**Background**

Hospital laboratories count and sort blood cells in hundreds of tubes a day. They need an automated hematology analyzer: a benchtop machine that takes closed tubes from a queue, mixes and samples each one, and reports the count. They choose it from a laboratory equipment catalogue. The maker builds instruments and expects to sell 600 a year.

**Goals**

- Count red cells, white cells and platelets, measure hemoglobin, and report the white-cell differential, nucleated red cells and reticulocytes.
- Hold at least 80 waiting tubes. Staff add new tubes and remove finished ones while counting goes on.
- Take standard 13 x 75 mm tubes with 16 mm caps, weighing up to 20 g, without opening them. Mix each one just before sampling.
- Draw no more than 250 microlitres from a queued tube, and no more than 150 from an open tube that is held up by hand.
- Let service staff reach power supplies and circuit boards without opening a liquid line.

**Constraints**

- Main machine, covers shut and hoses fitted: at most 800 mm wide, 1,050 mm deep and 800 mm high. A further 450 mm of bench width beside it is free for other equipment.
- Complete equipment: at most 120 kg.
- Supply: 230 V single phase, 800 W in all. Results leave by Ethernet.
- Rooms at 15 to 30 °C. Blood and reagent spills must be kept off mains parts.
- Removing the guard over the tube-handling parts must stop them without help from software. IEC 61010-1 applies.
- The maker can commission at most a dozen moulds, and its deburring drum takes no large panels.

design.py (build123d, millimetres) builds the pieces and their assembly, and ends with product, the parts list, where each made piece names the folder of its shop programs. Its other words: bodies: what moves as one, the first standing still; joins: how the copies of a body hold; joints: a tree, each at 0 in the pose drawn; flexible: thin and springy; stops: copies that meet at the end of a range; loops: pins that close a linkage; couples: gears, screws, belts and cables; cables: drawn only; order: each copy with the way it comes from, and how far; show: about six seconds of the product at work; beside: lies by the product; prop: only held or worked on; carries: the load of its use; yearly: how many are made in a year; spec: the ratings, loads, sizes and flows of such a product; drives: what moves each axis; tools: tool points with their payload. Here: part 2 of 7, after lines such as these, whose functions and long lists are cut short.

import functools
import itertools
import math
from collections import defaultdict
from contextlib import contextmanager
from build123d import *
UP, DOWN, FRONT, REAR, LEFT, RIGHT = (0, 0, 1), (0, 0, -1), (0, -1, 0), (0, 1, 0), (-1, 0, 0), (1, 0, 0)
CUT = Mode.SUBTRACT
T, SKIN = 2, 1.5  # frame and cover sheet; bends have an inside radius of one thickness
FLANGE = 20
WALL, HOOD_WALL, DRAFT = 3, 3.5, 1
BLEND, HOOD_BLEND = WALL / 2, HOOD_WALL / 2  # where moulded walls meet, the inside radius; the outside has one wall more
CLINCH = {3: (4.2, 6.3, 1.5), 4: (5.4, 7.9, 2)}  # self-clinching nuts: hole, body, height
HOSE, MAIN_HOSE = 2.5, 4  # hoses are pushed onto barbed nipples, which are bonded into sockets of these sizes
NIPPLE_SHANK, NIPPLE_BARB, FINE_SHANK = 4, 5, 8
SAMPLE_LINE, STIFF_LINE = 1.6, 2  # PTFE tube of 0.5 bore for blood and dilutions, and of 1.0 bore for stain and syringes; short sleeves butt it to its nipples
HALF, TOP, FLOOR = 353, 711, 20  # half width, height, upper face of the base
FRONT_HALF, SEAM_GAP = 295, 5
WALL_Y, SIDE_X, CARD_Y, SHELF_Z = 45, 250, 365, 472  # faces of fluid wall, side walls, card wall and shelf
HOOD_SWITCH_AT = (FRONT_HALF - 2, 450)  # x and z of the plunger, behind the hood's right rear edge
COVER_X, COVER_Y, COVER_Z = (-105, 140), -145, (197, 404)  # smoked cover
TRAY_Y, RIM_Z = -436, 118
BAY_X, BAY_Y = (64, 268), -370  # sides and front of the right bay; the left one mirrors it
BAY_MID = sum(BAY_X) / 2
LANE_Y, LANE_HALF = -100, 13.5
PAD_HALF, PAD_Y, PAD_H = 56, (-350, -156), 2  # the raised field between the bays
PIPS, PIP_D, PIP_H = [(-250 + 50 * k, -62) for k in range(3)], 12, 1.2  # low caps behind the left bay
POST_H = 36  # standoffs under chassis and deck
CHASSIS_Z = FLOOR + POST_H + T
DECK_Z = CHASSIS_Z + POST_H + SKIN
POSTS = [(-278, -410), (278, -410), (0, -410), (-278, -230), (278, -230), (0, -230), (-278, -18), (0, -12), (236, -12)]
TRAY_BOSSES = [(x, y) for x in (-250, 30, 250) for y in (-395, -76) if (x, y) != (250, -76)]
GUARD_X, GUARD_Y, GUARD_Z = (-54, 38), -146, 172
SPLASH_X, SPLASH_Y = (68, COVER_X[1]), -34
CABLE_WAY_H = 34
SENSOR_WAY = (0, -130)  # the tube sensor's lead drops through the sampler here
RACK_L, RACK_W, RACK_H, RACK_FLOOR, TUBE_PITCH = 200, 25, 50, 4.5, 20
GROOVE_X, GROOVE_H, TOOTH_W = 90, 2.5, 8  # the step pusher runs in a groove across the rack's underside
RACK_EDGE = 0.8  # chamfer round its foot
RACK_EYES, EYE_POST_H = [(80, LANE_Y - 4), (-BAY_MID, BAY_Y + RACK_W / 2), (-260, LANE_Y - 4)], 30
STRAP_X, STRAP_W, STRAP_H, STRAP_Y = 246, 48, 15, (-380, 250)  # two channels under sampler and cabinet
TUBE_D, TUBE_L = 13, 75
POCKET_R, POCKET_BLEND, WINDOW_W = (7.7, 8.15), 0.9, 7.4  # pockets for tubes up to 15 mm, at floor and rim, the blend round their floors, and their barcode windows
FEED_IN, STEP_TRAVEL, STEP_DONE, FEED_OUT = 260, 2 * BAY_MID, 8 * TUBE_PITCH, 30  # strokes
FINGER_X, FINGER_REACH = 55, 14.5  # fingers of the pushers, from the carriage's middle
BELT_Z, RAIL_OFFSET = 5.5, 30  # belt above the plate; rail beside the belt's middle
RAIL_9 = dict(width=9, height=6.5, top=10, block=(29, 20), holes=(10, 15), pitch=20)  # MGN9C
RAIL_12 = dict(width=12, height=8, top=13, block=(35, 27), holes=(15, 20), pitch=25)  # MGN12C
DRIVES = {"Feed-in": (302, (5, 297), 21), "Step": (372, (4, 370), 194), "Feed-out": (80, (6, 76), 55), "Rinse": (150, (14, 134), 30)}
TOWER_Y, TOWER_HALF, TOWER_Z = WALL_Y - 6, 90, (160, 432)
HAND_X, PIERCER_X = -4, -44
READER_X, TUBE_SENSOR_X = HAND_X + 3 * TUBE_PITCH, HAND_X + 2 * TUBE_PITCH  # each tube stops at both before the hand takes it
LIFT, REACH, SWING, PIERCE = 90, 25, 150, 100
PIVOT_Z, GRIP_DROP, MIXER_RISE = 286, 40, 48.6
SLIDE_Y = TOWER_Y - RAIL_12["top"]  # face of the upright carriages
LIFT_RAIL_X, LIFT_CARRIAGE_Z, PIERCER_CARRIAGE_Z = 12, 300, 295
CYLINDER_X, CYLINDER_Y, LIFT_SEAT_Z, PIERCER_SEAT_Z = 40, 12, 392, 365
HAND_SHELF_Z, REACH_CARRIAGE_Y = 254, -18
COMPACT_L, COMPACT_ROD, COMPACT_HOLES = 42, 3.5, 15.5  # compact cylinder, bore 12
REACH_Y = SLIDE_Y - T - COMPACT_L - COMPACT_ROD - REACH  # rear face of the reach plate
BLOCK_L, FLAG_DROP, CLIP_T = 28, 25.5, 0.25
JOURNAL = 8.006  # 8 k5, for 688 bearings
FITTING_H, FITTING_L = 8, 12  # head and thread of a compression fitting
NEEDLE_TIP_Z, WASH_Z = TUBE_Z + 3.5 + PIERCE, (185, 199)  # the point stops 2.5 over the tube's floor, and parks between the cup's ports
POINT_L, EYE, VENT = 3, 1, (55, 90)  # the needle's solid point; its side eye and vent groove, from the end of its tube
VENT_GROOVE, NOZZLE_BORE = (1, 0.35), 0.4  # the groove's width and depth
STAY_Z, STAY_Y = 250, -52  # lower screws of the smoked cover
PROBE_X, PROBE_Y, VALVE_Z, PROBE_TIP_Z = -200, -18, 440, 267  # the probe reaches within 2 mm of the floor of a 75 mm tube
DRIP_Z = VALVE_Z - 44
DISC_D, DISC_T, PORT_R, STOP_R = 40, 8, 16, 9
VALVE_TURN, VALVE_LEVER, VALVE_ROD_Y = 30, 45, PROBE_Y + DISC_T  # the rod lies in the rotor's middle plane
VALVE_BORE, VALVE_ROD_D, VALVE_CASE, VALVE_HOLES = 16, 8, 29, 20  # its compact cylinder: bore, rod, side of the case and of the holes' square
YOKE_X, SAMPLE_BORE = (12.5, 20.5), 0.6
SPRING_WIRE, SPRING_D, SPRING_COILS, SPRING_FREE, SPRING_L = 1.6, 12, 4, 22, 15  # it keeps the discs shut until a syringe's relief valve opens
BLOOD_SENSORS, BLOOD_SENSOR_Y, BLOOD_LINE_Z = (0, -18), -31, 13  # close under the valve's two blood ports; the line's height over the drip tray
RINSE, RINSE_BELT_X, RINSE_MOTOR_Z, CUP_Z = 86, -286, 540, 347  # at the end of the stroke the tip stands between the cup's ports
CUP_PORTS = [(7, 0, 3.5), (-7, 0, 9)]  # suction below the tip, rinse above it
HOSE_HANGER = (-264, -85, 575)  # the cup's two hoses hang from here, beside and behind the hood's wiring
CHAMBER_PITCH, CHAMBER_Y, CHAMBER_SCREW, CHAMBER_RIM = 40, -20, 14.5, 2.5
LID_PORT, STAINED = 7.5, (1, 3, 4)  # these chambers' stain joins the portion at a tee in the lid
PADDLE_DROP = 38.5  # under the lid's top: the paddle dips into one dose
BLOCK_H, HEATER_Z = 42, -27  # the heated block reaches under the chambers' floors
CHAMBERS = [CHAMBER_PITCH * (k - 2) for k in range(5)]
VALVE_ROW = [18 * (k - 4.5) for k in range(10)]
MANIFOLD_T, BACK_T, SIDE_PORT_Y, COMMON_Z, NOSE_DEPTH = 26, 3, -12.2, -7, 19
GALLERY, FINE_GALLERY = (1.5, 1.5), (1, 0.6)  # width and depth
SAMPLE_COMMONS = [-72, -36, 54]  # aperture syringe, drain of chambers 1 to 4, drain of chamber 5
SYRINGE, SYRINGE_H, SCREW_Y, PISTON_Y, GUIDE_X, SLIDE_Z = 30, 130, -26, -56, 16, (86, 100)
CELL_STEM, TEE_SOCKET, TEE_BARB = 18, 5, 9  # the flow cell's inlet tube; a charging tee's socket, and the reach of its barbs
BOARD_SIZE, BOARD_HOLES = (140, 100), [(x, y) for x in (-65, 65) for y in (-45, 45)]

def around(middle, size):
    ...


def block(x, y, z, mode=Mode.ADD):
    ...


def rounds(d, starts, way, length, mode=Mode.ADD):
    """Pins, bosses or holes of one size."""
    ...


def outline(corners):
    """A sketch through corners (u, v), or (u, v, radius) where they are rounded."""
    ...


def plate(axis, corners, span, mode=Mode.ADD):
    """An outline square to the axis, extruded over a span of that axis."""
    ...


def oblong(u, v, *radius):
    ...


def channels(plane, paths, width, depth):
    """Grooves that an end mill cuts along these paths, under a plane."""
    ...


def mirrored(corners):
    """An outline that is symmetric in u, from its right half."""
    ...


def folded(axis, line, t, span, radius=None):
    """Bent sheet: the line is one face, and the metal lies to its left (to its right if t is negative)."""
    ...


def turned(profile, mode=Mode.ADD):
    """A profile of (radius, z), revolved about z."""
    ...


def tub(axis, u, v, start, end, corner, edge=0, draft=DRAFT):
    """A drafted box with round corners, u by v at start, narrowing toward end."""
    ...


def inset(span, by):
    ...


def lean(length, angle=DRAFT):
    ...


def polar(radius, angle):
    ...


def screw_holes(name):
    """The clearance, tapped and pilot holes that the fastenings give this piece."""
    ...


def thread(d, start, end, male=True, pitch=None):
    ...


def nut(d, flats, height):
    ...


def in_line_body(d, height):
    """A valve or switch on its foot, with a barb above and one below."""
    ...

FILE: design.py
def make_pressure_switch():
    with BuildPart() as part:
        in_line_body(24, 20)
        screw_holes("Pressure switch")
    return part.part


def make_vacuum_switch():
    with BuildPart() as part:
        in_line_body(24, 20)
        screw_holes("Vacuum switch")
    return part.part


def fan_wheel():
    plate("Z", oblong((-60, 60), (-60, 60), 6), (0, 25))
    rounds(114, [(0, 0, 0)], UP, 25, CUT)
    rounds(42, [(0, 0, 0)], UP, 24)
    with PolarLocations(39, 4):
        Box(40, 4, 3, align=(Align.CENTER, Align.CENTER, Align.MIN))
    with Locations((0, 0, 14)):
        with PolarLocations(37, 7):
            Box(35, 24, 1.5, rotation=(35, 0, 0))


def make_fan():
    with BuildPart() as part:
        fan_wheel()
        screw_holes("Fan")
    return part.part


def make_unit_fan():
    with BuildPart() as part:
        fan_wheel()
        screw_holes("Unit fan")
    return part.part


def make_transformer():
    with BuildPart() as part:
        block((-66, 66), (-55, 55), (0, 2))
        block((-66, 66), (-32, 32), (2, 112))
        plate("X", oblong((-54, 54), (24, 90), 14), (-42, 42))
        block((-30, 30), (-10, 10), (112, 124))
        screw_holes("Transformer")
    return part.part


def supply(length, width, height):
    block(around(0, length + 24), around(0, width), (0, 1.5))
    block(around(0, length), around(0, width), (1.5, height))
    block((length / 2 - 16, length / 2), around(0, width - 16), (height - 14, height), CUT)
    for k in range(8):
        block(around(12 * k - 50, 4), around(0, width - 30), (height - 1, height), CUT)


def make_drive_supply():
    with BuildPart() as part:
        supply(215, 115, 50)
        screw_holes("Drive supply")
    return part.part


def make_logic_supply():
    with BuildPart() as part:
        supply(160, 97, 38)
        screw_holes("Logic supply")
    return part.part


def make_earth_tag():
    with BuildPart() as part:
        plate("Z", oblong((-4, 16), (-4, 4), 3), (0, 0.8))
        rounds(4.3, [(0, 0, 0)], UP, 0.8, CUT)
    return part.part


def make_board_standoff():
    with BuildPart() as part:
        rounds(CLINCH[3][0], [(0, 0, 0)], UP, 10)
        screw_holes("Board standoff")
    return part.part


def bare_board():
    plate("Z", oblong(around(0, BOARD_SIZE[0]), around(0, BOARD_SIZE[1])), (0, 1.6))


def make_motor_board():
    with BuildPart() as part:
        bare_board()
        screw_holes("Motor board")
    return part.part


def make_valve_board():
    with BuildPart() as part:
        bare_board()
        screw_holes("Valve board")
    return part.part


def make_analog_board():
    with BuildPart() as part:
        bare_board()
        screw_holes("Analog board")
    return part.part


def make_controller():
    with BuildPart() as part:
        bare_board()
        block((-20, 20), (-15, 25), (1.6, 14))
        block((-50, 50), (-46, -38), (1.6, 10))
        block((36, 52), (26, 48), (1.6, 15))
        screw_holes("Controller")
    return part.part


# ---------------------------------------------------------------- sampler, inside
def bays(grow):
    """Both bays and the lane that joins them, seen from above."""
    inner, outer, front = BAY_X[0] - grow, BAY_X[1] + grow, BAY_Y - grow
    return mirrored([(outer, LANE_Y + LANE_HALF + grow, 2 + grow), (outer, front, 2 + grow), (inner, front, 2 + grow), (inner, LANE_Y - LANE_HALF - grow, 6 - grow)])


def tray_body(wall):
    with BuildPart() as body:
        add(tub("Z", inset((-FRONT_HALF, FRONT_HALF), wall), inset((TRAY_Y, 0), wall), FLOOR, RIM_Z - wall, 13 - wall, 9 - wall))
        add(tub("Z", inset((-PAD_HALF, PAD_HALF), wall), inset(PAD_Y, wall), RIM_Z - wall - 1, RIM_Z - wall + PAD_H, 8 - wall, 1, draft=20))
        with Locations(*[(x, y, RIM_Z - wall) for x, y in PIPS]):
            Cone((PIP_D - wall) / 2, (PIP_D - wall) / 2 - PIP_H, PIP_H, align=(Align.CENTER, Align.CENTER, Align.MIN))
        extrude(Plane.XY.offset(RIM_Z + 1) * outline(bays(wall + 1.4)), RIM_Z + 1 - DECK_Z, dir=DOWN, taper=3, mode=CUT)  # cavity and core shut on these walls at the notches
        rim = max(body.faces().filter_by_position(Axis.Z, RIM_Z - wall - 0.01, RIM_Z - wall + 0.01), key=lambda face: face.area)
        fillet(max(rim.inner_wires(), key=lambda wire: wire.length).edges(), BLEND + WALL - wall)
    return body.part


@functools.cache
def tray_skin():
    return tray_body(0)


FINGERS = [side * BAY_MID + x for side in (1, -1) for x in (-FINGER_X, FINGER_X)]


def cable_ways():
    """Two notches in the rear wall, toward the cabinet."""
    return [tub("Z", around(x, 40), (-10, 10), FLOOR - 1, FLOOR + CABLE_WAY_H, 2, draft=3) for x in (-60, 60)]


def make_sampler_cover():
    with BuildPart() as part:
        add(tray_skin())
        add(tray_body(WALL), mode=CUT)
        for x, y in [(x, BAY_Y if x > 0 else LANE_Y + LANE_HALF) for x in FINGERS]:  # the fingers park behind these notches
            add(tub("Z", around(x, 16), around(y, 16), DECK_Z - 1, RIM_Z - 6, 1, draft=3), mode=CUT)
        for x, y in TRAY_BOSSES:
            with Locations((x, y, DECK_Z)):
                Cone(3.3, 3.6, RIM_Z - DECK_Z - 1, align=(Align.CENTER, Align.CENTER, Align.MIN))
                Cone(1.6, 1.25, RIM_Z - DECK_Z - WALL, align=(Align.CENTER, Align.CENTER, Align.MIN), mode=CUT)
        add(cable_ways(), mode=CUT)
        rounds(14, [(*SENSOR_WAY, RIM_Z)], DOWN, WALL, CUT)
        screw_holes("Sampler cover")
    return part.part


def make_sampler_base():
    with BuildPart() as part:
        plate("Z", oblong((1 - FRONT_HALF, FRONT_HALF - 1), (TRAY_Y + 1, 0), 12), (FLOOR - T, FLOOR))
        rounds(10, [(x, y, FLOOR) for x, y in TRAY_BOSSES], DOWN, T, CUT)
        screw_holes("Sampler base")
    return part.part


def make_sampler_chassis():
    with BuildPart() as part:
        plate("Z", oblong((-289, 289), (TRAY_Y + 6, -5), 8), (CHASSIS_Z - T, CHASSIS_Z))
        rounds(10, [(x, y, CHASSIS_Z) for x, y in TRAY_BOSSES], DOWN, T, CUT)
        screw_holes("Sampler chassis")
    return part.part


def make_deck():
    with BuildPart() as part:
        span = (DECK_Z - SKIN, DECK_Z)
        plate("Z", oblong((-288, 288), (TRAY_Y + 14, -6), 8), span)
        for x in FINGERS:
            front, back = (BAY_Y - 8, LANE_Y - 8) if x > 0 else (LANE_Y - 19, LANE_Y + 21)
            plate("Z", oblong(around(x, 10), (front, back), 2), span, CUT)
        plate("Z", oblong(around(GROOVE_X, STEP_TRAVEL + TOOTH_W + 4), around(LANE_Y + 5, 4), 1.5), span, CUT)
        for x, y in RACK_EYES:
            plate("Z", oblong(around(x, 11.5), around(y, 9.5), 0.5), span, CUT)
        screw_holes("Deck")
    return part.part


def make_tie_strap():
    """A channel, open downward. When the sampler's feet hang free it carries the sampler, and its tail bears up under the cabinet."""
    with BuildPart() as part:
        under = FLOOR - T
        folded("Y", mirrored([(STRAP_W / 2, under - STRAP_H), (STRAP_W / 2, under)]), T, STRAP_Y)
        for d, places in ((9, POSTS), (10, TRAY_BOSSES)):  # for a standoff's screw head, and for the driver of a cover's screw
            rounds(d, [(x - math.copysign(STRAP_X, x), y, under) for x, y in places if abs(abs(x) - STRAP_X) < STRAP_W / 2 and y > STRAP_Y[0]], DOWN, T, CUT)
        screw_holes("Tie strap")
    return part.part


def make_sensor_standoff():
    with BuildPart() as part:
        plate("Z", [polar(3.2, 60 * k) for k in range(6)], (0, EYE_POST_H))
        screw_holes("Sensor standoff")
    return part.part


def make_lower_standoff():
    with BuildPart() as part:
        plate("Z", [polar(4, 60 * k) for k in range(6)], (0, POST_H))
        rounds(4, [(0, 0, POST_H)], UP, 8)
        screw_holes("Lower standoff")
    return part.part


def make_upper_standoff():
    with BuildPart() as part:
        plate("Z", [polar(4, 60 * k) for k in range(6)], (0, POST_H))
        screw_holes("Upper standoff")
    return part.part


def make_guard():
    with BuildPart() as part:
        back = LANE_Y - LANE_HALF - 5
        folded("X", [(back, GUARD_Z), (GUARD_Y, GUARD_Z), (GUARD_Y, RIM_Z), (back, RIM_Z)], SKIN, inset(GUARD_X, 4))
        ends = LANE_Y - RACK_W / 2 - 0.7  # the wings keep the rack upright
        folded("Z", [(GUARD_X[0], ends), (GUARD_X[0], GUARD_Y), (GUARD_X[1], GUARD_Y), (GUARD_X[1], ends)], SKIN, (RIM_Z + 4, GUARD_Z - 4))
        rounds(8, [(*SENSOR_WAY, GUARD_Z)], DOWN, SKIN, CUT)
        screw_holes("Guard")
    return part.part


GUIDE_Y = LANE_Y + RACK_W / 2 + 0.5


def make_lane_guide():
    """It keeps the rack upright while the hand pulls off a tube"""
    with BuildPart() as part:
        top = DECK_Z + RACK_H - 3
        folded("Z", mirrored([(READER_X - 7, GUIDE_Y + lean(12, 15)), (READER_X - 19, GUIDE_Y)]), -SKIN, (RIM_Z + 4, top))
        folded("X", [(GUIDE_Y, top), (GUIDE_Y, RIM_Z), (GUIDE_Y + FLANGE, RIM_Z)], SKIN, (-30, 30))
        screw_holes("Lane guide")
    return part.part


def make_tube_backing():
    """Its lip reaches over the rack and backs the tube on the lane's middle, under the needle and while the clip snaps onto it"""
    with BuildPart() as part:
        foot, face, lip, edge = RIM_Z + SKIN, LANE_Y - 18, DECK_Z + RACK_H + 1, LANE_Y - TUBE_D / 2 - 0.2
        left, right = PIERCER_X - 6, HAND_X + 16
        folded("X", [(face - 19, foot), (face, foot), (face, foot + 10)], SKIN, (left, -10))
        folded("X", [(face, foot + 5), (face, lip), (edge - 3, lip)], SKIN, (left, right))
        plate("Z", [(left, edge - 3), (right, edge - 3), (HAND_X + 4, edge), (PIERCER_X - 2, edge)], (lip, lip + SKIN))
        screw_holes("Tube backing")
    return part.part


def make_splash_guard():
    with BuildPart() as part:
        folded("X", [(SPLASH_Y, COVER_Z[0] - 5), (SPLASH_Y, RIM_Z), (SPLASH_Y + FLANGE, RIM_Z)], SKIN, SPLASH_X)
        screw_holes("Splash guard")
    return part.part


def make_tube_sensor():
    """Its eye is level with the caps."""
    with BuildPart() as part:
        plate("Z", oblong((-56, 10), (-11, 11), 5), (0, 4))
        turned([(0, 4), (10, 4), (10, 32, 2), (0, 32)])
        rounds(7, [(0, 0, 5)], REAR, 16)
        screw_holes("Tube sensor")
    return part.part


def make_barcode_reader():
    """Its upright scan line meets the label through the rack's window"""
    with BuildPart() as part:
        plate("Z", oblong((-10, 10), (-17, 17), 2), (0, 43))
        block((-6, 6), (-17, -16), (6, 34), CUT)
        screw_holes("Barcode reader")
    return part.part


def make_outlet_sensor():
    """It sees a rack in the lane, at 28.5 mm, and no longer sees one that has been pushed out, at 56.5."""
    with BuildPart() as part:
        plate("Z", oblong((-16, 16), (-17, 17), 3), (0, 64))
        block((-6, 6), (-17, -16), (8, 22), CUT)
        screw_holes("Outlet sensor")
    return part.part


def make_rack_sensor():
    """Its head stands in a window of the deck, 0.5 under the racks' feet, so it sees nothing of the deck."""
    with BuildPart() as part:
        block((-16, 5), (-4, 4), (0, 4))
        block((-5, 5), (-4, 4), (0, 7))
        screw_holes("Rack sensor")
    return part.part


def rack_holes():
    return [TUBE_PITCH * (k - 4.5) for k in range(10)]


@functools.cache
def rack_skin():
    """Widest at its foot, so that racks in a queue push each other at the deck and stay upright."""
    with BuildPart() as skin:
        add(tub("Z", around(0, RACK_L), around(0, RACK_W), RACK_EDGE, RACK_H, 2, draft=0.5))
        add(tub("Z", around(0, RACK_L), around(0, RACK_W), RACK_EDGE, 0, 2, draft=45))
        with BuildPart(mode=Mode.PRIVATE) as pocket:  # ribs centre the tube, and the reader sees its label through the window
            for side in (-1, 1):
                add(tub("Z", around(4.4 * side, 7.2), (-10, -0.6), RACK_H, RACK_FLOOR, 1, draft=0.55))
                add(tub("Z", around(6.6 * side, 2.8), (0.6, 10), RACK_H, RACK_FLOOR, 0.8, draft=0.55))
            add(tub("Z", around(0, WINDOW_W + 0.9), (0, RACK_W), RACK_H, RACK_FLOOR, 1, draft=0.55))
            turned([(0, RACK_FLOOR), (POCKET_R[0], RACK_FLOOR), (POCKET_R[1], RACK_H), (0, RACK_H)])
            add(tub("Z", around(0, 2 * POCKET_R[1] + 0.1), (-10.1, RACK_W + 1), RACK_H, RACK_FLOOR, 1.4, POCKET_BLEND, 0.55), mode=Mode.INTERSECT)
        with Locations(*[(x, 0, 0) for x in rack_holes()]):
            add(pocket.part, mode=CUT)
    return skin.part


def make_rack():
    """With a groove at each end, a rack put in the wrong way round is stepped through as well: no label is read, and nothing is pierced."""
    with BuildPart() as part:
        add(rack_skin())
        throat, mouth = TOOTH_W / 2 + 0.2, TOOTH_W / 2 + 3.4  # the flare takes up the rack's play in its bay
        for x in (-GROOVE_X, GROOVE_X):
            plate("Z", [(x + u, v) for u, v in mirrored([(mouth, -RACK_W / 2), (throat, -7), (throat, 7), (mouth, RACK_W / 2)])], (0, GROOVE_H), CUT)
        add(tub("Z", around(0, 2 * (GROOVE_X - mouth - 1)), around(0, RACK_W - 7), 0, GROOVE_H, 2, BLEND), mode=CUT)
    return part.part


SLEEVE_H, SLEEVE_GATE = RACK_H - RACK_FLOOR, polar(POCKET_R[1] - 0.1, -70)  # the gate lies between the pocket's ribs


@functools.cache
def sleeve_skin():
    with BuildPart() as skin:
        turned([(0, 0), (POCKET_R[0] - 0.1, 0, POCKET_BLEND - 0.2), (POCKET_R[1] - 0.1, SLEEVE_H), (0, SLEEVE_H)])
        add(tub("Z", around(0, WINDOW_W + 0.6), (0, 12), SLEEVE_H, 0, 0.6, draft=0.55))
        plate("X", [(10.5, SLEEVE_H), (10.5 - lean(SLEEVE_H, 3), 0), (14, 0), (14, SLEEVE_H)], (-8, 8), CUT)  # the mould's halves shut on this slope
    return skin.part


def make_tube_sleeve():
    """It narrows a pocket for tubes of 12 and 13 mm; its lips stand in the barcode window"""
    with BuildPart() as part:
        add(sleeve_skin())
        turned([(0, 0), (TUBE_D / 2 + 0.15, 0), (TUBE_D / 2 + 0.6, SLEEVE_H), (0, SLEEVE_H)], CUT)
        add(tub("Z", around(0, WINDOW_W - 1.2), (0, 14), SLEEVE_H, 0, 0.6, draft=0.55), mode=CUT)
    return part.part


def make_sample_tube():
    """Its cap bares 7 mm of the rubber stopper, which is left off"""
    with BuildPart() as part:
        turned([(0, 0), (TUBE_D / 2, 0, 4), (TUBE_D / 2, TUBE_L - 8), (8, TUBE_L - 8), (8, TUBE_L + 8), (3.5, TUBE_L + 8), (3.5, TUBE_L), (5.5, TUBE_L - 8), (5.5, 1, 3), (0, 1)])
    return part.part


def make_rack_pusher():
    """It lies on its carriage, and its two fingers stand up through the deck."""
    with BuildPart() as part:
        plate("Z", oblong((-FINGER_X - 10, FINGER_X + 10), (-10, 9.5)), (0, T))
        for x in (-FINGER_X, FINGER_X):
            for width, height in ((20, 24), (8, 41)):
                folded("X", [(0, 0), (FINGER_REACH, 0), (FINGER_REACH, height)], T, around(x, width))
        screw_holes("Rack pusher")
    return part.part


def make_step_pusher():
    with BuildPart() as part:
        plate("Z", oblong((-10, 10), (-11, 31)), (0, T))
        height = DECK_Z + GROOVE_H - 0.5 - CHASSIS_Z - RAIL_9["top"]
        folded("X", [(0, 0), (-36, 0), (-36, height)], -T, (-10, 10))
        for side in (-1, 1):
            block((side * TOOTH_W / 2, side * 10), (-40, -30), (22, height), CUT)
        screw_holes("Step pusher")
    return part.part


# ---------------------------------------------------------------- drive parts
def stepper(side, length, shaft, socket=-1):
    half, corner = side / 2, side / 10
    plate("Z", mirrored([(half - corner, -half), (half, corner - half), (half, half - corner), (half - corner, half)]), (-length, 0))
    rounds(22, [(0, 0, 0)], UP, 2)
    rounds(shaft + 0.1, [(0, 0, -8)], UP, 10, CUT)
    block((-8, 8), (socket * half, socket * (half - 5)), (2 - length, 7 - length), CUT)  # socket for the keyed plug


def d_shaft(length):
    turned([(0, -7.9), (2.5, -7.9), (2.5, length - 0.4), (2.1, length), (0, length)])
    block((2, 3), (-3, 3), (length - 15, length), CUT)
FEED_MOTOR, MIXER_MOTOR = "NEMA 17 stepper motor 42 x 34, D shaft 5, 0.26 N m, 1 A", "NEMA 14 stepper motor 35 x 28, D shaft 5, 0.12 N m, 1 A"


def make_feed_motor():
    with BuildPart() as part:
        stepper(42.3, 34, 5)
        screw_holes("Feed motor")
    return part.part


def make_feed_motor_shaft():
    with BuildPart() as part:
        d_shaft(20)
    return part.part


def make_mixer_motor():
    with BuildPart() as part:
        stepper(35, 28, 5, 1)
        screw_holes("Mixer motor")
    return part.part


def make_mixer_motor_shaft():
    with BuildPart() as part:
        d_shaft(22)
    return part.part


def pulley(teeth, bore, hub):
    r = teeth / math.pi - 0.25
    neck = [(min(r + 1.9, 9), 8.5), (min(r + 1.9, 9), 16)] if hub else []
    turned([(bore / 2, 0), (r + 1.9, 0), (r + 1.9, 0.7), (r, 0.7), (r, 7.7), (r + 1.9, 7.7), (r + 1.9, 8.4), *neck, (bore / 2, 16 if hub else 8.4)])


def make_pulley():
    with BuildPart() as part:
        pulley(20, 5, True)
        screw_holes("Pulley")
    return part.part


def make_mixer_pulley():
    with BuildPart() as part:
        pulley(40, 8, True)
        screw_holes("Mixer pulley")
    return part.part


IDLER = "idler pulley GT2, 20 teeth, on ball bearings and a sleeve"


def make_idler():
    with BuildPart() as part:
        pulley(20, 6.06, False)
    return part.part


def make_idler_sleeve():
    with BuildPart() as part:
        turned([(1.7, 0), (4, 0), (4, 1.2), (3, 1.2), (3, 9.8), (4, 9.8), (4, 10.4), (1.7, 10.4)])
    return part.part


def belt(centres, teeth=(20, 20)):
    with BuildPart() as part:
        for grow, mode in ((0.4, Mode.ADD), (-0.25, CUT)):
            first, second = (n / math.pi + grow for n in teeth)
            slant = 90 - math.degrees(math.asin((first - second) / centres))
            a, b = polar(first, slant), polar(second, slant)
            with BuildSketch():
                with BuildLine():
                    ThreePointArc(a, (-first, 0), (a[0], -a[1]))
                    Line((a[0], -a[1]), (centres + b[0], -b[1]))
                    ThreePointArc((centres + b[0], -b[1]), (centres + second, 0), (centres + b[0], b[1]))
                    Line((centres + b[0], b[1]), a)
                make_face()
            extrude(amount=3, both=True, mode=mode)
    return part.part


def make_feed_in_belt():
    return belt(DRIVES["Feed-in"][0])


def make_step_belt():
    return belt(DRIVES["Step"][0])


def make_feed_out_belt():
    return belt(DRIVES["Feed-out"][0])


def make_rinse_belt():
    return belt(DRIVES["Rinse"][0])


def make_mixer_belt():
    return belt(MIXER_RISE, (40, 20))


def make_belt_clamp():
    with BuildPart() as part:
        block((-8, 8), (-3, 8), (1.5, RAIL_9["top"]))
        block((-8, 8), (-0.25, 0.4), (1.5, BELT_Z + 3), CUT)
        screw_holes("Belt clamp")
    return part.part


def rail_holes(size, length):
    """Those of the rail's ready-made holes that take a screw; the others are left off"""
    count = max(2, round(length / 90) + 1)
    pitch = (length - 10) // (count - 1) // size["pitch"] * size["pitch"]
    return [length / 2 + pitch * (k - (count - 1) / 2) for k in range(count)]


def rail(size, length):
    block((0, length), around(0, size["width"]), (0, size["height"]))
    rounds(6, [(x, 0, 3) for x in rail_holes(size, length)], UP, 6, CUT)


def carriage(size):
    block(around(0, size["block"][0]), around(0, size["block"][1]), (2, size["top"]))
    block((-20, 20), around(0, size["width"] + 0.1), (0, size["height"] + 0.05), CUT)
GUIDE_9, GUIDE_12 = "profile rail and carriage miniature 9, 1.86 kN", "profile rail and carriage miniature 12, 2.84 kN"
RAIL_LENGTHS = {name: ends[1] - ends[0] for name, (_, ends, _) in DRIVES.items()} | {"Reach": 55, "Tower": 145}


def make_feed_in_rail():
    with BuildPart() as part:
        rail(RAIL_9, RAIL_LENGTHS["Feed-in"])
        screw_holes("Feed-in rail")
    return part.part


def make_step_rail():
    with BuildPart() as part:
        rail(RAIL_9, RAIL_LENGTHS["Step"])
        screw_holes("Step rail")
    return part.part


def make_feed_out_rail():
    with BuildPart() as part:
        rail(RAIL_9, RAIL_LENGTHS["Feed-out"])
        screw_holes("Feed-out rail")
    return part.part


def make_rinse_rail():
    with BuildPart() as part:
        rail(RAIL_9, RAIL_LENGTHS["Rinse"])
        screw_holes("Rinse rail")
    return part.part


def make_reach_rail():
    with BuildPart() as part:
        rail(RAIL_9, RAIL_LENGTHS["Reach"])
        screw_holes("Reach rail")
    return part.part


def make_tower_rail():
    with BuildPart() as part:
        rail(RAIL_12, RAIL_LENGTHS["Tower"])
        screw_holes("Tower rail")
    return part.part


def make_small_carriage():
    with BuildPart() as part:
        carriage(RAIL_9)
        screw_holes("Small carriage")
    return part.part


def make_tower_carriage():
    with BuildPart() as part:
        carriage(RAIL_12)
        screw_holes("Tower carriage")
    return part.part


def make_home_sensor():
    with BuildPart() as part:
        block((-4, 12), (-4, 4), (0, 4))
        block((5, 12), (-4, 4), (0, 7))
        screw_holes("Home sensor")
    return part.part


def cylinder(stroke):
    """ISO 6432, bore 16, with reed switches strapped on; the nose points along z."""
    back = -52 - stroke
    turned([(3.05, 17), (8, 17), (8, 0), (10, 0), (10, -12), (8.7, -12), (8.7, back + 12), (10, back + 12), (10, back), (0, back), (0, back + 10), (8, back + 10), (8, -10), (3.05, -10)])
    for z in (-24, back + 24):
        block((-3, 3), (8.4, 13), around(z, 16))
    for z in (-6, back + 6):
        rounds(8, [(9, 0, z)], RIGHT, 9)


def piston_rod(stroke):
    turned([(0, -41.9 - stroke), (7.95, -41.9 - stroke), (7.95, -10.1 - stroke), (3, -10.1 - stroke), (3, 37.4), (2.4, 38), (0, 38)])
LIFT_CYLINDER, PIERCER_CYLINDER = (f"round air cylinder 16 x {stroke} with throttle elbows and two reed switches, 50 N at 2.5 bar" for stroke in (LIFT, PIERCE))
COMPACT_CYLINDER = "compact air cylinder 12 x 25 with throttle elbows and two reed switches, 28 N at 2.5 bar"
VALVE_CYLINDER = "compact air cylinder 16 x 25 with throttle elbows and two reed switches, 50 N at 2.5 bar"


def make_lift_cylinder():
    with BuildPart() as part:
        cylinder(LIFT)
    return part.part


def make_lift_rod():
    with BuildPart() as part:
        piston_rod(LIFT)
    return part.part


def make_piercer_cylinder():
    with BuildPart() as part:
        cylinder(PIERCE)
    return part.part


def make_piercer_rod():
    with BuildPart() as part:
        piston_rod(PIERCE)
    return part.part


def make_cylinder_nut():
    return nut(16, 24, 8)


def compact_case(bore, rod, side):
    plate("Z", oblong(around(0, side), around(0, side), 2), (0, COMPACT_L))
    turned([(0, 4), (bore / 2, 4), (bore / 2, 36.2), (rod / 2 + 0.05, 36.2), (rod / 2 + 0.05, COMPACT_L), (0, COMPACT_L)], CUT)
    rounds(7, [(0, side / 2, z) for z in (7, COMPACT_L - 7)], REAR, 7)


def compact_piston(bore, rod):
    turned([(0, 4.1), (bore / 2 - 0.05, 4.1), (bore / 2 - 0.05, 11.1), (rod / 2, 11.1), (rod / 2, COMPACT_L + COMPACT_ROD), (0, COMPACT_L + COMPACT_ROD)])


def make_compact_cylinder():
    with BuildPart() as part:
        compact_case(12, 6, 25)
        screw_holes("Compact cylinder")
    return part.part


def make_compact_rod():
    with BuildPart() as part:
        compact_piston(12, 6)
        screw_holes("Compact rod")
    return part.part


def make_valve_cylinder():
    with BuildPart() as part:
        compact_case(VALVE_BORE, VALVE_ROD_D, VALVE_CASE)
        screw_holes("Valve cylinder")
    return part.part


def make_valve_cylinder_rod():
    with BuildPart() as part:
        compact_piston(VALVE_BORE, VALVE_ROD_D)
        screw_holes("Valve cylinder rod")
    return part.part


# ---------------------------------------------------------------- hand and piercer
BLOCK_Y = REACH_Y - T - BLOCK_L  # front of the bearing block
ARM_Y = (BLOCK_Y - 8.5, BLOCK_Y - 2.5)
LIFT_EAR_Z = LIFT_SEAT_Z - 29
PIERCER_ARM_Z = (PIERCER_SEAT_Z - 47, PIERCER_SEAT_Z - 30)
COVER_BRACKET_X = 79


def make_tower_plate():
    with BuildPart() as part:
        plate("Y", oblong((-TOWER_HALF, TOWER_HALF), TOWER_Z, 5), (TOWER_Y, WALL_Y))
        plate("Y", oblong((-TOWER_HALF - 10, 13 - TOWER_HALF), around(STAY_Z, 32), 4), (TOWER_Y, WALL_Y), CUT)  # for the left cover stay
        screw_holes("Tower plate")
    return part.part


def make_cylinder_bracket():
    with BuildPart() as part:
        folded("X", [(CYLINDER_Y - 15, -3), (TOWER_Y, -3), (TOWER_Y, 32)], 3, (-17, 17))
        rounds(17, [(0, CYLINDER_Y, 0)], DOWN, 3, CUT)  # ISO 273 fine: the cylinder is centred on its coupled, retracted rod before its nut is tightened
        screw_holes("Cylinder bracket")
    return part.part


def make_cover_bracket():
    with BuildPart() as part:
        under = COVER_Z[1] - WALL
        folded("X", [(TOWER_Y, under - 40), (TOWER_Y, under + lean(TOWER_Y)), (-50, under - lean(50))], T, (-9, 9))
        screw_holes("Cover bracket")
    return part.part


def make_cover_stay():
    """It holds the smoked cover low at each side; x = 0 is the inside of that wall at the cover's rear edge."""
    with BuildPart() as part:
        folded("Z", [(lean(-2 - STAY_Y + 10), STAY_Y - 10), (-lean(WALL_Y + 2), WALL_Y), (FLANGE, WALL_Y)], -T, (-12, 12))
        screw_holes("Cover stay")
    return part.part


def make_cover_switch():
    with BuildPart() as part:
        block((-5, 5), (-5, 32), (-6.5, 0))
        turned([(0, 0), (1.5, 0), (1.5, T - 0.05, 1), (0, T - 0.05)])
        screw_holes("Cover switch")
    return part.part


def make_hood_switch_bracket():
    """The shut hood's rear edge rests on its face, and holds the switch's plunger in."""
    x, z = HOOD_SWITCH_AT
    with BuildPart() as part:
        folded("X", [(0, z - 9), (0, z + 10), (WALL_Y - T, z + 10), (WALL_Y - T, z + 30)], -T, (x - 36, x + 4))
        screw_holes("Hood switch bracket")
    return part.part


def make_lift_bracket():
    with BuildPart() as part:
        folded("X", [(-36, HAND_SHELF_Z - T), (SLIDE_Y, HAND_SHELF_Z - T), (SLIDE_Y, PIVOT_Z)], T, (HAND_X - 14, HAND_X + 26))
        plate("Y", oblong((HAND_X - 14, CYLINDER_X + 14), (HAND_SHELF_Z + 3, LIFT_EAR_Z - 5)), (SLIDE_Y - T, SLIDE_Y))
        folded("X", [(SLIDE_Y, PIVOT_Z), (SLIDE_Y, LIFT_EAR_Z), (CYLINDER_Y - 10, LIFT_EAR_Z)], T, around(CYLINDER_X, 28))
        rounds(6.6, [(CYLINDER_X, CYLINDER_Y, LIFT_EAR_Z)], DOWN, T, CUT)
        screw_holes("Lift bracket")
    return part.part


def make_reach_plate():
    with BuildPart() as part:
        foot = HAND_SHELF_Z + RAIL_9["top"]
        folded("X", [(REACH_CARRIAGE_Y + 10, foot), (REACH_Y - T, foot), (REACH_Y - T, PIVOT_Z)], -T, around(HAND_X, 28))
        left, top = HAND_X - 19, PIVOT_Z + MIXER_RISE + 19
        plate("Y", [(left, foot + 5), (CYLINDER_X + 8, foot + 5, 3), (CYLINDER_X + 8, PIVOT_Z + 10, 3), (HAND_X + 19, PIVOT_Z + 28), (HAND_X + 19, top, 3), (left, top, 3)], (REACH_Y - T, REACH_Y))
        rounds(13, [(HAND_X, REACH_Y, PIVOT_Z)], FRONT, T, CUT)
        screw_holes("Reach plate")
    return part.part


def make_bearing_block():
    with BuildPart() as part:
        plate("Z", oblong((-14, 14), (-14, 14), 2), (0, BLOCK_L))
        seat = 15.99 / 2  # for 688 bearings, pressed in
        turned([(0, 0), (seat, 0), (seat, 5), (7, 5), (7, BLOCK_L - 5), (seat, BLOCK_L - 5), (seat, BLOCK_L), (0, BLOCK_L)], CUT)
        screw_holes("Bearing block")
    return part.part


def make_bearing_outer_ring():
    with BuildPart() as part:
        turned([(5.5, 0), (8, 0), (8, 5), (5.5, 5)])
    return part.part


def make_bearing_inner_ring():
    with BuildPart() as part:
        turned([(4, 0), (5.3, 0), (5.3, 5), (4, 5)])
    return part.part


def make_mixer_shaft():
    """From the face of its collar; a flat at each end takes a set screw."""
    with BuildPart() as part:
        end = BLOCK_L + 21
        turned([(0, -8.5), (3.5, -8.5), (3.99, -8), (3.99, -2.5), (5, -2.5), (5, 0), (JOURNAL / 2, 0), (JOURNAL / 2, BLOCK_L), (3.99, BLOCK_L + 1), (3.99, end - 0.5), (3.5, end), (0, end)])
        for span in ((-8.5, -3), (end - 8, end)):
            block((3.5, 5), (-4, 4), span, CUT)
    return part.part


def make_shaft_spacer():
    with BuildPart() as part:
        turned([(4.05, 0), (5, 0), (5, 5), (4.05, 5)])
    return part.part


def make_hand_arm():
    with BuildPart() as part:
        plate("Y", mirrored([(10, 11.5, 5), (10, -10, 5), (6, -20, 6), (6, -GRIP_DROP - 8, 2)]), ARM_Y)
        rounds(8, [(0, ARM_Y[0], 0)], REAR, 6, CUT)
        rounds(2.98, [(0, ARM_Y[0], -FLAG_DROP)], REAR, 6, CUT)
        screw_holes("Hand arm")
    return part.part


def make_home_flag():
    with BuildPart() as part:
        rounds(3, [(0, 0, 0)], UP, 16)
    return part.part


def make_hand_clip():
    """Two V-shaped fingers about the tube's axis. Free, they close to 11.2 mm, so they hold tubes of 12 to 15 mm with 1 N or more."""
    with BuildPart() as part:
        vee, back = 7.3, ARM_Y[0] - LANE_Y - CLIP_T
        neck = (vee - 2.75, 4.75)
        folded("Z", mirrored([(8, -9.5), (neck[0], -neck[1]), (vee, 0), neck, (6, back)]), -CLIP_T, (-7, 7), 2)
        screw_holes("Hand clip")
    return part.part


def make_piercer_arm():
    with BuildPart() as part:
        low, high = PIERCER_ARM_Z
        plate("X", [(SLIDE_Y, high), (LANE_Y - 8, high, 2), (LANE_Y - 8, low, 2), (SLIDE_Y - 9, low, 7), (SLIDE_Y - 9, PIERCER_CARRIAGE_Z - 16), (SLIDE_Y, PIERCER_CARRIAGE_Z - 16)], (-14, 14))
        rounds(2.05, [(0, LANE_Y, high)], DOWN, high - low, CUT)
        screw_holes("Piercer arm")
    return part.part


NEEDLE_L = PIERCER_ARM_Z[1] + FITTING_H + 6 - NEEDLE_TIP_Z - POINT_L
PROBE_L = DRIP_Z + SKIN + 6 - PROBE_TIP_Z


def fine_tube(length, bore=SAMPLE_BORE):
    turned([(bore / 2, 0), (1, 0), (1, length), (bore / 2, length)])


def make_needle():
    """Blood comes in by the eye behind the point, so no core is cut; the groove vents the tube through its stopper."""
    with BuildPart() as part:
        fine_tube(NEEDLE_L)
        rounds(SAMPLE_BORE, [(0, -1, EYE)], REAR, 1, CUT)
        channels(Plane((1, 0, 0), UP, RIGHT), [[(VENT[0], 0), (VENT[1], 0)]], *VENT_GROOVE)
    return part.part


def make_needle_point():
    with BuildPart() as part:
        turned([(0, 0), (1, 0), (1, 0.5), (0.1, POINT_L), (0, POINT_L)])
    return part.part


def make_probe():
    with BuildPart() as part:
        fine_tube(PROBE_L)
    return part.part


def make_nozzle():
    with BuildPart() as part:
        fine_tube(40, NOZZLE_BORE)
    return part.part


def make_tube_fitting():
    with BuildPart() as part:
        plate("Z", [polar(5.2, 60 * k) for k in range(6)], (0, FITTING_H))
        rounds(6, [(0, 0, 0)], DOWN, FITTING_L)
        rounds(2, [(0, 0, -FITTING_L)], UP, FITTING_L + FITTING_H, CUT)
    return part.part


def make_wash_arm():
    with BuildPart() as part:
        x = PIERCER_X
        plate("Z", [(x - 44, TOWER_Y), (x - 44, TOWER_Y - 16, 2), (x - 34, TOWER_Y - 26, 7), (x - 34, LANE_Y - 9, 5), (x + 10, LANE_Y - 9, 4), (x + 10, LANE_Y + 9, 4), (x - 20, LANE_Y + 9, 7), (x - 20, TOWER_Y)], WASH_Z)
        screw_holes("Wash arm")
    return part.part

def make_wash_cup():
    """Rinse runs down over the tip, and is sucked off under it, with the back-flush and with air from the open end."""
    with BuildPart() as part:
        turned([(1.6, -8), (3.3, -8), (4, -7.3), (4, -2), (3.1, -2), (3.1, 0), (7, 0), (7, 13.5), (6.5, 14), (1.1, 14), (1.1, 11.3), (1.6, 11)])
        for x, y, z in CUP_PORTS:
            rounds(HOSE, [(x, y, z)], (-x, 0, 0), 6.5, CUT)
    return part.part


def make_nut_m8():
    return nut(8, 13, 4)


# ---------------------------------------------------------------- sampling valve
HUB_L = WALL_Y - PROBE_Y - 2.5 * DISC_T
# At rest, grooves in the fixed discs join the rotor's six bores in a row, which the blood fills. Turned by VALVE_TURN, each bore stands between a pump and its chamber.
FILL = [270 + 2 * VALVE_TURN * k for k in range(6)]  # angles of the bores at rest
METERING = [1.7] * 3 + [0.75] * 3  # 18 and 3.5 microlitres: 1:50 and 1:250 in one dose of 0.9 mL, 1:500 in two
STOP_ANGLE = FILL[0] - VALVE_TURN  # in the one sector without a groove
REAR_PORTS = [angle + VALVE_TURN for angle in FILL]
FRONT_PORTS, BLOOD_PORTS = [-angle for angle in REAR_PORTS], [-FILL[0], -FILL[-1]]
LINKS = [[polar(PORT_R, angle), polar(12.5, angle + VALVE_TURN), polar(PORT_R, angle + 2 * VALVE_TURN)] for angle in FILL[:-1]]
REAR_GROOVES = (Plane.XY.offset(DISC_T), LINKS[0::2], SAMPLE_BORE, SAMPLE_BORE)
FRONT_GROOVES = (Plane.XY.offset(DISC_T), [[(x, -y) for x, y in link] for link in LINKS[1::2]], SAMPLE_BORE, SAMPLE_BORE)  # this disc is fitted face down


def make_valve_spindle():
    with BuildPart() as part:
        turned([(0, 0), (24, 0), (24, 4), (13, 4), (13, HUB_L), (3.98, HUB_L), (3.98, HUB_L + 38.7), (3.68, HUB_L + 39), (2.3, HUB_L + 39), (2.3, HUB_L + 41), (3, HUB_L + 41), (3, HUB_L + 55.4), (2.4, HUB_L + 56), (0, HUB_L + 56)])
        rounds(2.98, [(*polar(STOP_R, STOP_ANGLE), HUB_L)], DOWN, 8, CUT)
        screw_holes("Valve spindle")
    return part.part


SHEAR_VALVE = "{} of an alumina shear valve 40 x 8, fired, ground and lapped as a set to 0.5 micron"


def fixed_disc(ports, stop_angle, grooves, blood_ports=()):
    """Its lapped face is up."""
    rounds(DISC_D, [(0, 0, 0)], UP, DISC_T)
    rounds(8, [(0, 0, 0)], UP, DISC_T, CUT)
    rounds(3.1, [(*polar(STOP_R, stop_angle), 0)], UP, DISC_T, CUT)
    for angle in [*ports, *blood_ports]:
        for d, depth in ((SAMPLE_BORE if angle in blood_ports else 1.2, DISC_T), (HOSE, NIPPLE_SHANK)):
            rounds(d, [(*polar(PORT_R, angle), 0)], UP, depth, CUT)
    channels(*grooves)


def make_rear_disc():
    with BuildPart() as part:
        fixed_disc(REAR_PORTS, STOP_ANGLE, REAR_GROOVES)
    return part.part


def make_front_disc():
    with BuildPart() as part:
        fixed_disc(FRONT_PORTS, -STOP_ANGLE, FRONT_GROOVES, BLOOD_PORTS)
    return part.part


def make_valve_rotor():
    with BuildPart() as part:
        with BuildSketch() as face:
            Circle(DISC_D / 2)
            add(outline(oblong((-7, 7), (0, VALVE_LEVER + 10), 4)))
            fillet([v for v in face.vertices() if 10 < v.Y < DISC_D / 2], 7)
            with Locations((0, VALVE_LEVER + 1)):
                SlotCenterToCenter(4, 5.06, rotation=90, mode=CUT)
        extrude(amount=DISC_T)
        rounds(8, [(0, 0, 0)], UP, DISC_T, CUT)
        rounds(8.4, [(*polar(STOP_R, STOP_ANGLE), 0)], UP, DISC_T, CUT)
        for d, angle in zip(METERING, FILL):
            rounds(d, [(*polar(PORT_R, angle + VALVE_TURN / 2), 0)], UP, DISC_T, CUT)
    return part.part


def make_selector_valve():
    """It joins the sampling valve to the needle at rest, and to the manual probe when powered."""
    with BuildPart() as part:
        block((-12, 12), (-8, 8), (0, 16))
        rounds(14, [(0, 8, 8.5)], REAR, 22)
        rounds(2, [(0, 0, 0)], UP, 6, CUT)
        screw_holes("Selector valve")
    return part.part


def make_blood_sensor():
    """The sample line is pressed into its slot."""
    with BuildPart() as part:
        block((-4, 12), (-4, 4), (0, BLOOD_LINE_Z + 3))
        block((-1, 1), (-4, 4), (BLOOD_LINE_Z - 2, BLOOD_LINE_Z + 3), CUT)
        screw_holes("Blood sensor")
    return part.part


def make_guide_rod():
    with BuildPart() as part:
        rounds(6, [(0, 0, 0)], UP, SYRINGE_H + 2)
        screw_holes("Guide rod")
    return part.part


def make_stop_collar():
    with BuildPart() as part:
        turned([(3.01, -8), (6, -8), (6, 0), (3.01, 0)])
        screw_holes("Stop collar")
    return part.part


def make_stop_pin():
    with BuildPart() as part:
        rounds(3, [(0, 0, 0)], UP, 32)
    return part.part


def make_lever_pin():
    with BuildPart() as part:
        rounds(5, [(0, 0, 0)], UP, 20)
    return part.part


def make_valve_spring():
    with BuildPart() as part:
        turned(oblong((SPRING_D / 2 - SPRING_WIRE, SPRING_D / 2), (0, SPRING_L)))
    return part.part


def make_valve_hand_nut():
    with BuildPart() as part:
        turned([(3, 0), (6, 0), (6, 7.8), (12, 7.8), (12, 13.8), (3, 13.8)])
    return part.part


def make_valve_yoke():
    """It reaches round behind the rotor's lever, so that its pin drives on the rod's axis, y = 0."""
    with BuildPart() as part:
        back = DISC_T / 2 + 0.5
        plate("Z", [(-6, back, 1), (4, back, 2), (YOKE_X[0], back + 7, 3.5), (YOKE_X[0], -11, 1), (YOKE_X[1], -11, 1), (YOKE_X[1], back + 10, 1), (-6, back + 10, 1)], (-6, 6))
        rounds(4.98, [(0, back, 0)], REAR, 10, CUT)
        screw_holes("Valve yoke")
    return part.part


def make_valve_bracket():
    with BuildPart() as part:
        folded("Z", [(0, VALVE_ROD_Y - 17), (0, WALL_Y), (27, WALL_Y)], -3, (-17, 17))
        screw_holes("Valve bracket")
    return part.part


def make_drip_tray():
    with BuildPart() as part:
        folded("X", [(-54, 12), (-54, 0), (WALL_Y, 0), (WALL_Y, 18)], SKIN, (-22, 22))
        folded("Y", [(-26, 12), (-26, 0), (26, 0), (26, 12)], SKIN, (-50, WALL_Y - 4))
        rounds(3, [(0, PROBE_Y, 0)], UP, SKIN, CUT)
        screw_holes("Drip tray")
    return part.part


def make_rinse_arm():
    with BuildPart() as part:
        face, top, rail_x = WALL_Y - RAIL_9["top"], RINSE_MOTOR_Z - DRIVES["Rinse"][2], RINSE_BELT_X + RAIL_OFFSET
        plate("Y", oblong((RINSE_BELT_X + 4, rail_x + 20), around(top, 20), 2), (face - T, face))
        folded("X", [(face, top), (face, top - 16), (12, top - 16), (12, CUP_Z + 6)], -T, around(rail_x + 4, 16))
        plate("Y", oblong((rail_x - 4, PROBE_X + 9), (CUP_Z + 3, CUP_Z + 19)), (12 - T, 12))
        folded("X", [(12, CUP_Z + 10), (12, CUP_Z - T), (PROBE_Y - 9, CUP_Z - T)], -T, around(PROBE_X, 18))
        rounds(9.5, [(PROBE_X, PROBE_Y, CUP_Z)], DOWN, T, CUT)  # the cup is centred on the probe before its nut is tightened
        screw_holes("Rinse arm")
    return part.part


def make_hose_hanger():
    with BuildPart() as part:
        folded("X", [(HOSE_HANGER[1] - 12, 0), (WALL_Y, 0), (WALL_Y, FLANGE)], SKIN, (-12, 12))
        screw_holes("Hose hanger")
    return part.part


# ---------------------------------------------------------------- fluidics; y = 0 is the wall that carries each module


def make_reaction_block():
    """Each chamber stands in a well, in heat-conducting paste; only its neck passes through."""
    with BuildPart() as part:
        plate("Z", oblong((-100, 100), (2 * CHAMBER_Y, 0), 3), (-BLOCK_H, 0))
        rounds(22, [(x, CHAMBER_Y, 0) for x in CHAMBERS], DOWN, BLOCK_H - 4, CUT)
        rounds(7, [(x, CHAMBER_Y, 0) for x in CHAMBERS], DOWN, BLOCK_H, CUT)
        rounds(6.05, [(x * CHAMBER_PITCH / 2, 2 * CHAMBER_Y, HEATER_Z) for x in (-1, 1)], REAR, 32, CUT)
        screw_holes("Reaction block")
    return part.part


HEATED_LINES = [-30, -10, 10, 30]


def make_reagent_heater():
    """Each line comes in at the lower barb, and leaves by the upper one."""
    with BuildPart() as part:
        block((-56, 56), (-2, 0), (-15, 15))
        plate("Y", oblong((-45, 45), (-25, 25), 4), (-32, -2))
        rounds(2.5, [(x, -32, z) for x in HEATED_LINES for z in (-15, 15)], FRONT, 5)
        screw_holes("Reagent heater")
    return part.part


def nipple(d, shank=NIPPLE_SHANK, fine=False):
    r, bore = d / 2, SAMPLE_BORE / 2 if fine else d / 4 - 0.1
    turned([(bore, -shank), (r - 0.2, -shank), (r - 0.07, 0.3 - shank), (r - 0.07, 0), (0.64 * r, 0), (0.64 * r, 2.5), (0.8 * r, 2.5), (0.56 * r, NIPPLE_BARB), (bore, NIPPLE_BARB)])


def make_hose_nipple():
    with BuildPart() as part:
        nipple(HOSE)
    return part.part


def make_disc_nipple():
    with BuildPart() as part:
        nipple(HOSE, fine=True)
    return part.part


def make_fine_nipple():
    """Its long shank fills a socket, or stands free of a wall."""
    with BuildPart() as part:
        nipple(HOSE, FINE_SHANK, True)
    return part.part


def make_tee_nipple():
    """Stain comes in by the branch, and the dose that follows sweeps it into the chamber."""
    with BuildPart() as part:
        nipple(HOSE, FINE_SHANK, True)
        rounds(SAMPLE_LINE, [(0, 0, 1.5)], REAR, 6)
        rounds(SAMPLE_BORE, [(0, 0, 1.5)], REAR, 6, CUT)
        rounds(SAMPLE_BORE, [(0, 0, 0)], UP, NIPPLE_BARB, CUT)
    return part.part


def make_charging_tee():
    """It sits on the end of a detector's inlet tube, which meets the through bore directly."""
    with BuildPart() as part:
        turned([(0, -4), (4, -4), (4, TEE_SOCKET), (1, TEE_SOCKET), (1, 0), (0, 0)])
        rounds(SAMPLE_LINE, [(-TEE_BARB, 0, -1)], RIGHT, 2 * TEE_BARB)
        rounds(SAMPLE_BORE, [(-TEE_BARB, 0, -1)], RIGHT, 2 * TEE_BARB, CUT)
        rounds(NOZZLE_BORE, [(0, 0, 0)], DOWN, 1, CUT)
    return part.part


def make_large_hose_nipple():
    with BuildPart() as part:
        nipple(MAIN_HOSE)
    return part.part


def make_dip_tube():
    with BuildPart() as part:
        nipple(MAIN_HOSE, 88)
    return part.part


def make_syringe_relief_valve():
    with BuildPart() as part:
        turned([(0, -7), (1.95, -7), (1.95, 0), (5, 0), (5, 10), (1.25, 10), (1.25, 15), (0, 15)])
    return part.part


def make_heater():
    with BuildPart() as part:
        rounds(6, [(0, 0, 0)], UP, 36)
    return part.part


@functools.cache
def chamber_skin():
    with BuildPart() as skin:
        turned([(0, -46), (2.8, -46), (3, -37.5), (10.5, -34.5), (10.9, 0), (19, 0), (19, CHAMBER_RIM), (0, CHAMBER_RIM)])
    return skin.part


def make_reaction_chamber():
    with BuildPart() as part:
        add(chamber_skin())
        turned([(0, -46), (HOSE / 2 - 0.05, -46), (HOSE / 2 + 0.1, -36), (8.6, -33), (9, CHAMBER_RIM), (0, CHAMBER_RIM)], CUT)
        screw_holes("Reaction chamber")
    return part.part


def make_chamber_lid():
    with BuildPart() as part:
        rounds(38, [(0, 0, 0)], UP, 4)
        rounds(HOSE, [(*polar(LID_PORT, angle), 0) for angle in (0, 90, 180)], UP, 4, CUT)  # portion, vent, and a second hose or vent
        rounds(6.2, [(0, 0, 0)], UP, 4, CUT)
        screw_holes("Chamber lid")
    return part.part


STIRRER = "DC stirrer motor 12 x 20, 24 V 1 W, 1400 rpm, 1.5 mN m, with knurled shaft end, speed pulse and suppression capacitor"


def make_stirrer_motor():
    with BuildPart() as part:
        turned([(1.05, -7.5), (3, -7.5), (3, 0), (6, 0), (6, 20), (0, 20), (0, 8), (1.05, 8)])
    return part.part


def make_stirrer_shaft():
    with BuildPart() as part:
        rounds(2, [(0, 0, 7.9)], DOWN, 7.9 + PADDLE_DROP)
    return part.part


def make_stirrer_nut():
    return nut(6, 10, 3)


@functools.cache
def paddle_skin():
    with BuildPart() as skin:
        turned([(0, 0), (7, 0), (7, 2), (2.6, 2), (2.5, 6), (0, 6)])
    return skin.part


def make_stirrer_paddle():
    with BuildPart() as part:
        add(paddle_skin())
        rounds(1.92, [(0, 0, 0)], UP, 6, CUT)
        rounds(2, [(*polar(4.5, 45 + 90 * k), 0) for k in range(4)], UP, 2, CUT)
    return part.part


def gallery(rows, commons, size):
    """A channel behind each row of valves, with a branch to each common socket."""
    return Plane((0, -BACK_T, 0), LEFT, REAR), [[(-a, 0), (-b, 0)] for a, b in rows] + [[(-x, 0), (-x, COMMON_Z)] for x in commons], *size
ONE_GALLERY = gallery([(VALVE_ROW[0], VALVE_ROW[-1])], [0], GALLERY)
# Valves of the sample manifold: blood line and apertures' return | chambers 1 to 4 and the flow cell's feed | chamber 5 and the apertures' feed
THREE_GALLERIES = gallery([(VALVE_ROW[first], VALVE_ROW[last]) for first, last in ((0, 1), (2, 6), (7, 8))], SAMPLE_COMMONS, FINE_GALLERY)


def valve_bar(galleries, commons, d, bore):
    """Each valve's nose seals in a bore to the gallery, and the valve opens that bore to the socket above it."""
    plate("Y", oblong((-104, 104), (-11, 11), 2), (-MANIFOLD_T, -BACK_T))
    rounds(2.5, [(x, -MANIFOLD_T, 0) for x in VALVE_ROW], REAR, NOSE_DEPTH, CUT)
    rounds(bore, [(x, 0, 0) for x in VALVE_ROW], FRONT, MANIFOLD_T, CUT)
    rounds(HOSE, [(x, SIDE_PORT_Y, 11) for x in VALVE_ROW], DOWN, 10, CUT)
    rounds(d, [(x, 0, COMMON_Z) for x in commons], FRONT, MANIFOLD_T, CUT)
    channels(*galleries)


def make_manifold():
    with BuildPart() as part:
        valve_bar(ONE_GALLERY, [0], MAIN_HOSE, 2.5)
        screw_holes("Manifold")
    return part.part


def make_sample_manifold():
    with BuildPart() as part:
        valve_bar(THREE_GALLERIES, SAMPLE_COMMONS, HOSE, 1)
        screw_holes("Sample manifold")
    return part.part


def make_manifold_back():
    with BuildPart() as part:
        plate("Y", oblong((-104, 104), (-11, 11), 2), (-BACK_T, 0))
        screw_holes("Manifold back")
    return part.part


def cartridge(height):
    turned([(0, -18.5), (1.25, -18.5), (1.25, -12), (3, -12), (3, 0), (8, 0), (8, height), (0, height)])
    if height > 10:
        block((-4, 4), (-3, 3), (height, height + 5))
STUD = [thread(6, (0, 0, 0), (0, 0, -12))]


def make_solenoid_valve():
    with BuildPart() as part:
        cartridge(30)
    return part.part


def make_sample_valve():
    """Its full nose leaves little dead room in the cavity."""
    with BuildPart() as part:
        cartridge(30)
        rounds(4.6, [(0, 0, -12)], DOWN, 3.2)
    return part.part


def make_air_valve():
    with BuildPart() as part:
        cartridge(30)
    return part.part


def make_open_air_valve():
    with BuildPart() as part:
        cartridge(30)
    return part.part


def make_blanking_plug():
    with BuildPart() as part:
        cartridge(5)
    return part.part


def dome_radius(d, depth):
    return (d * d / 4 + depth * depth) / (2 * depth)
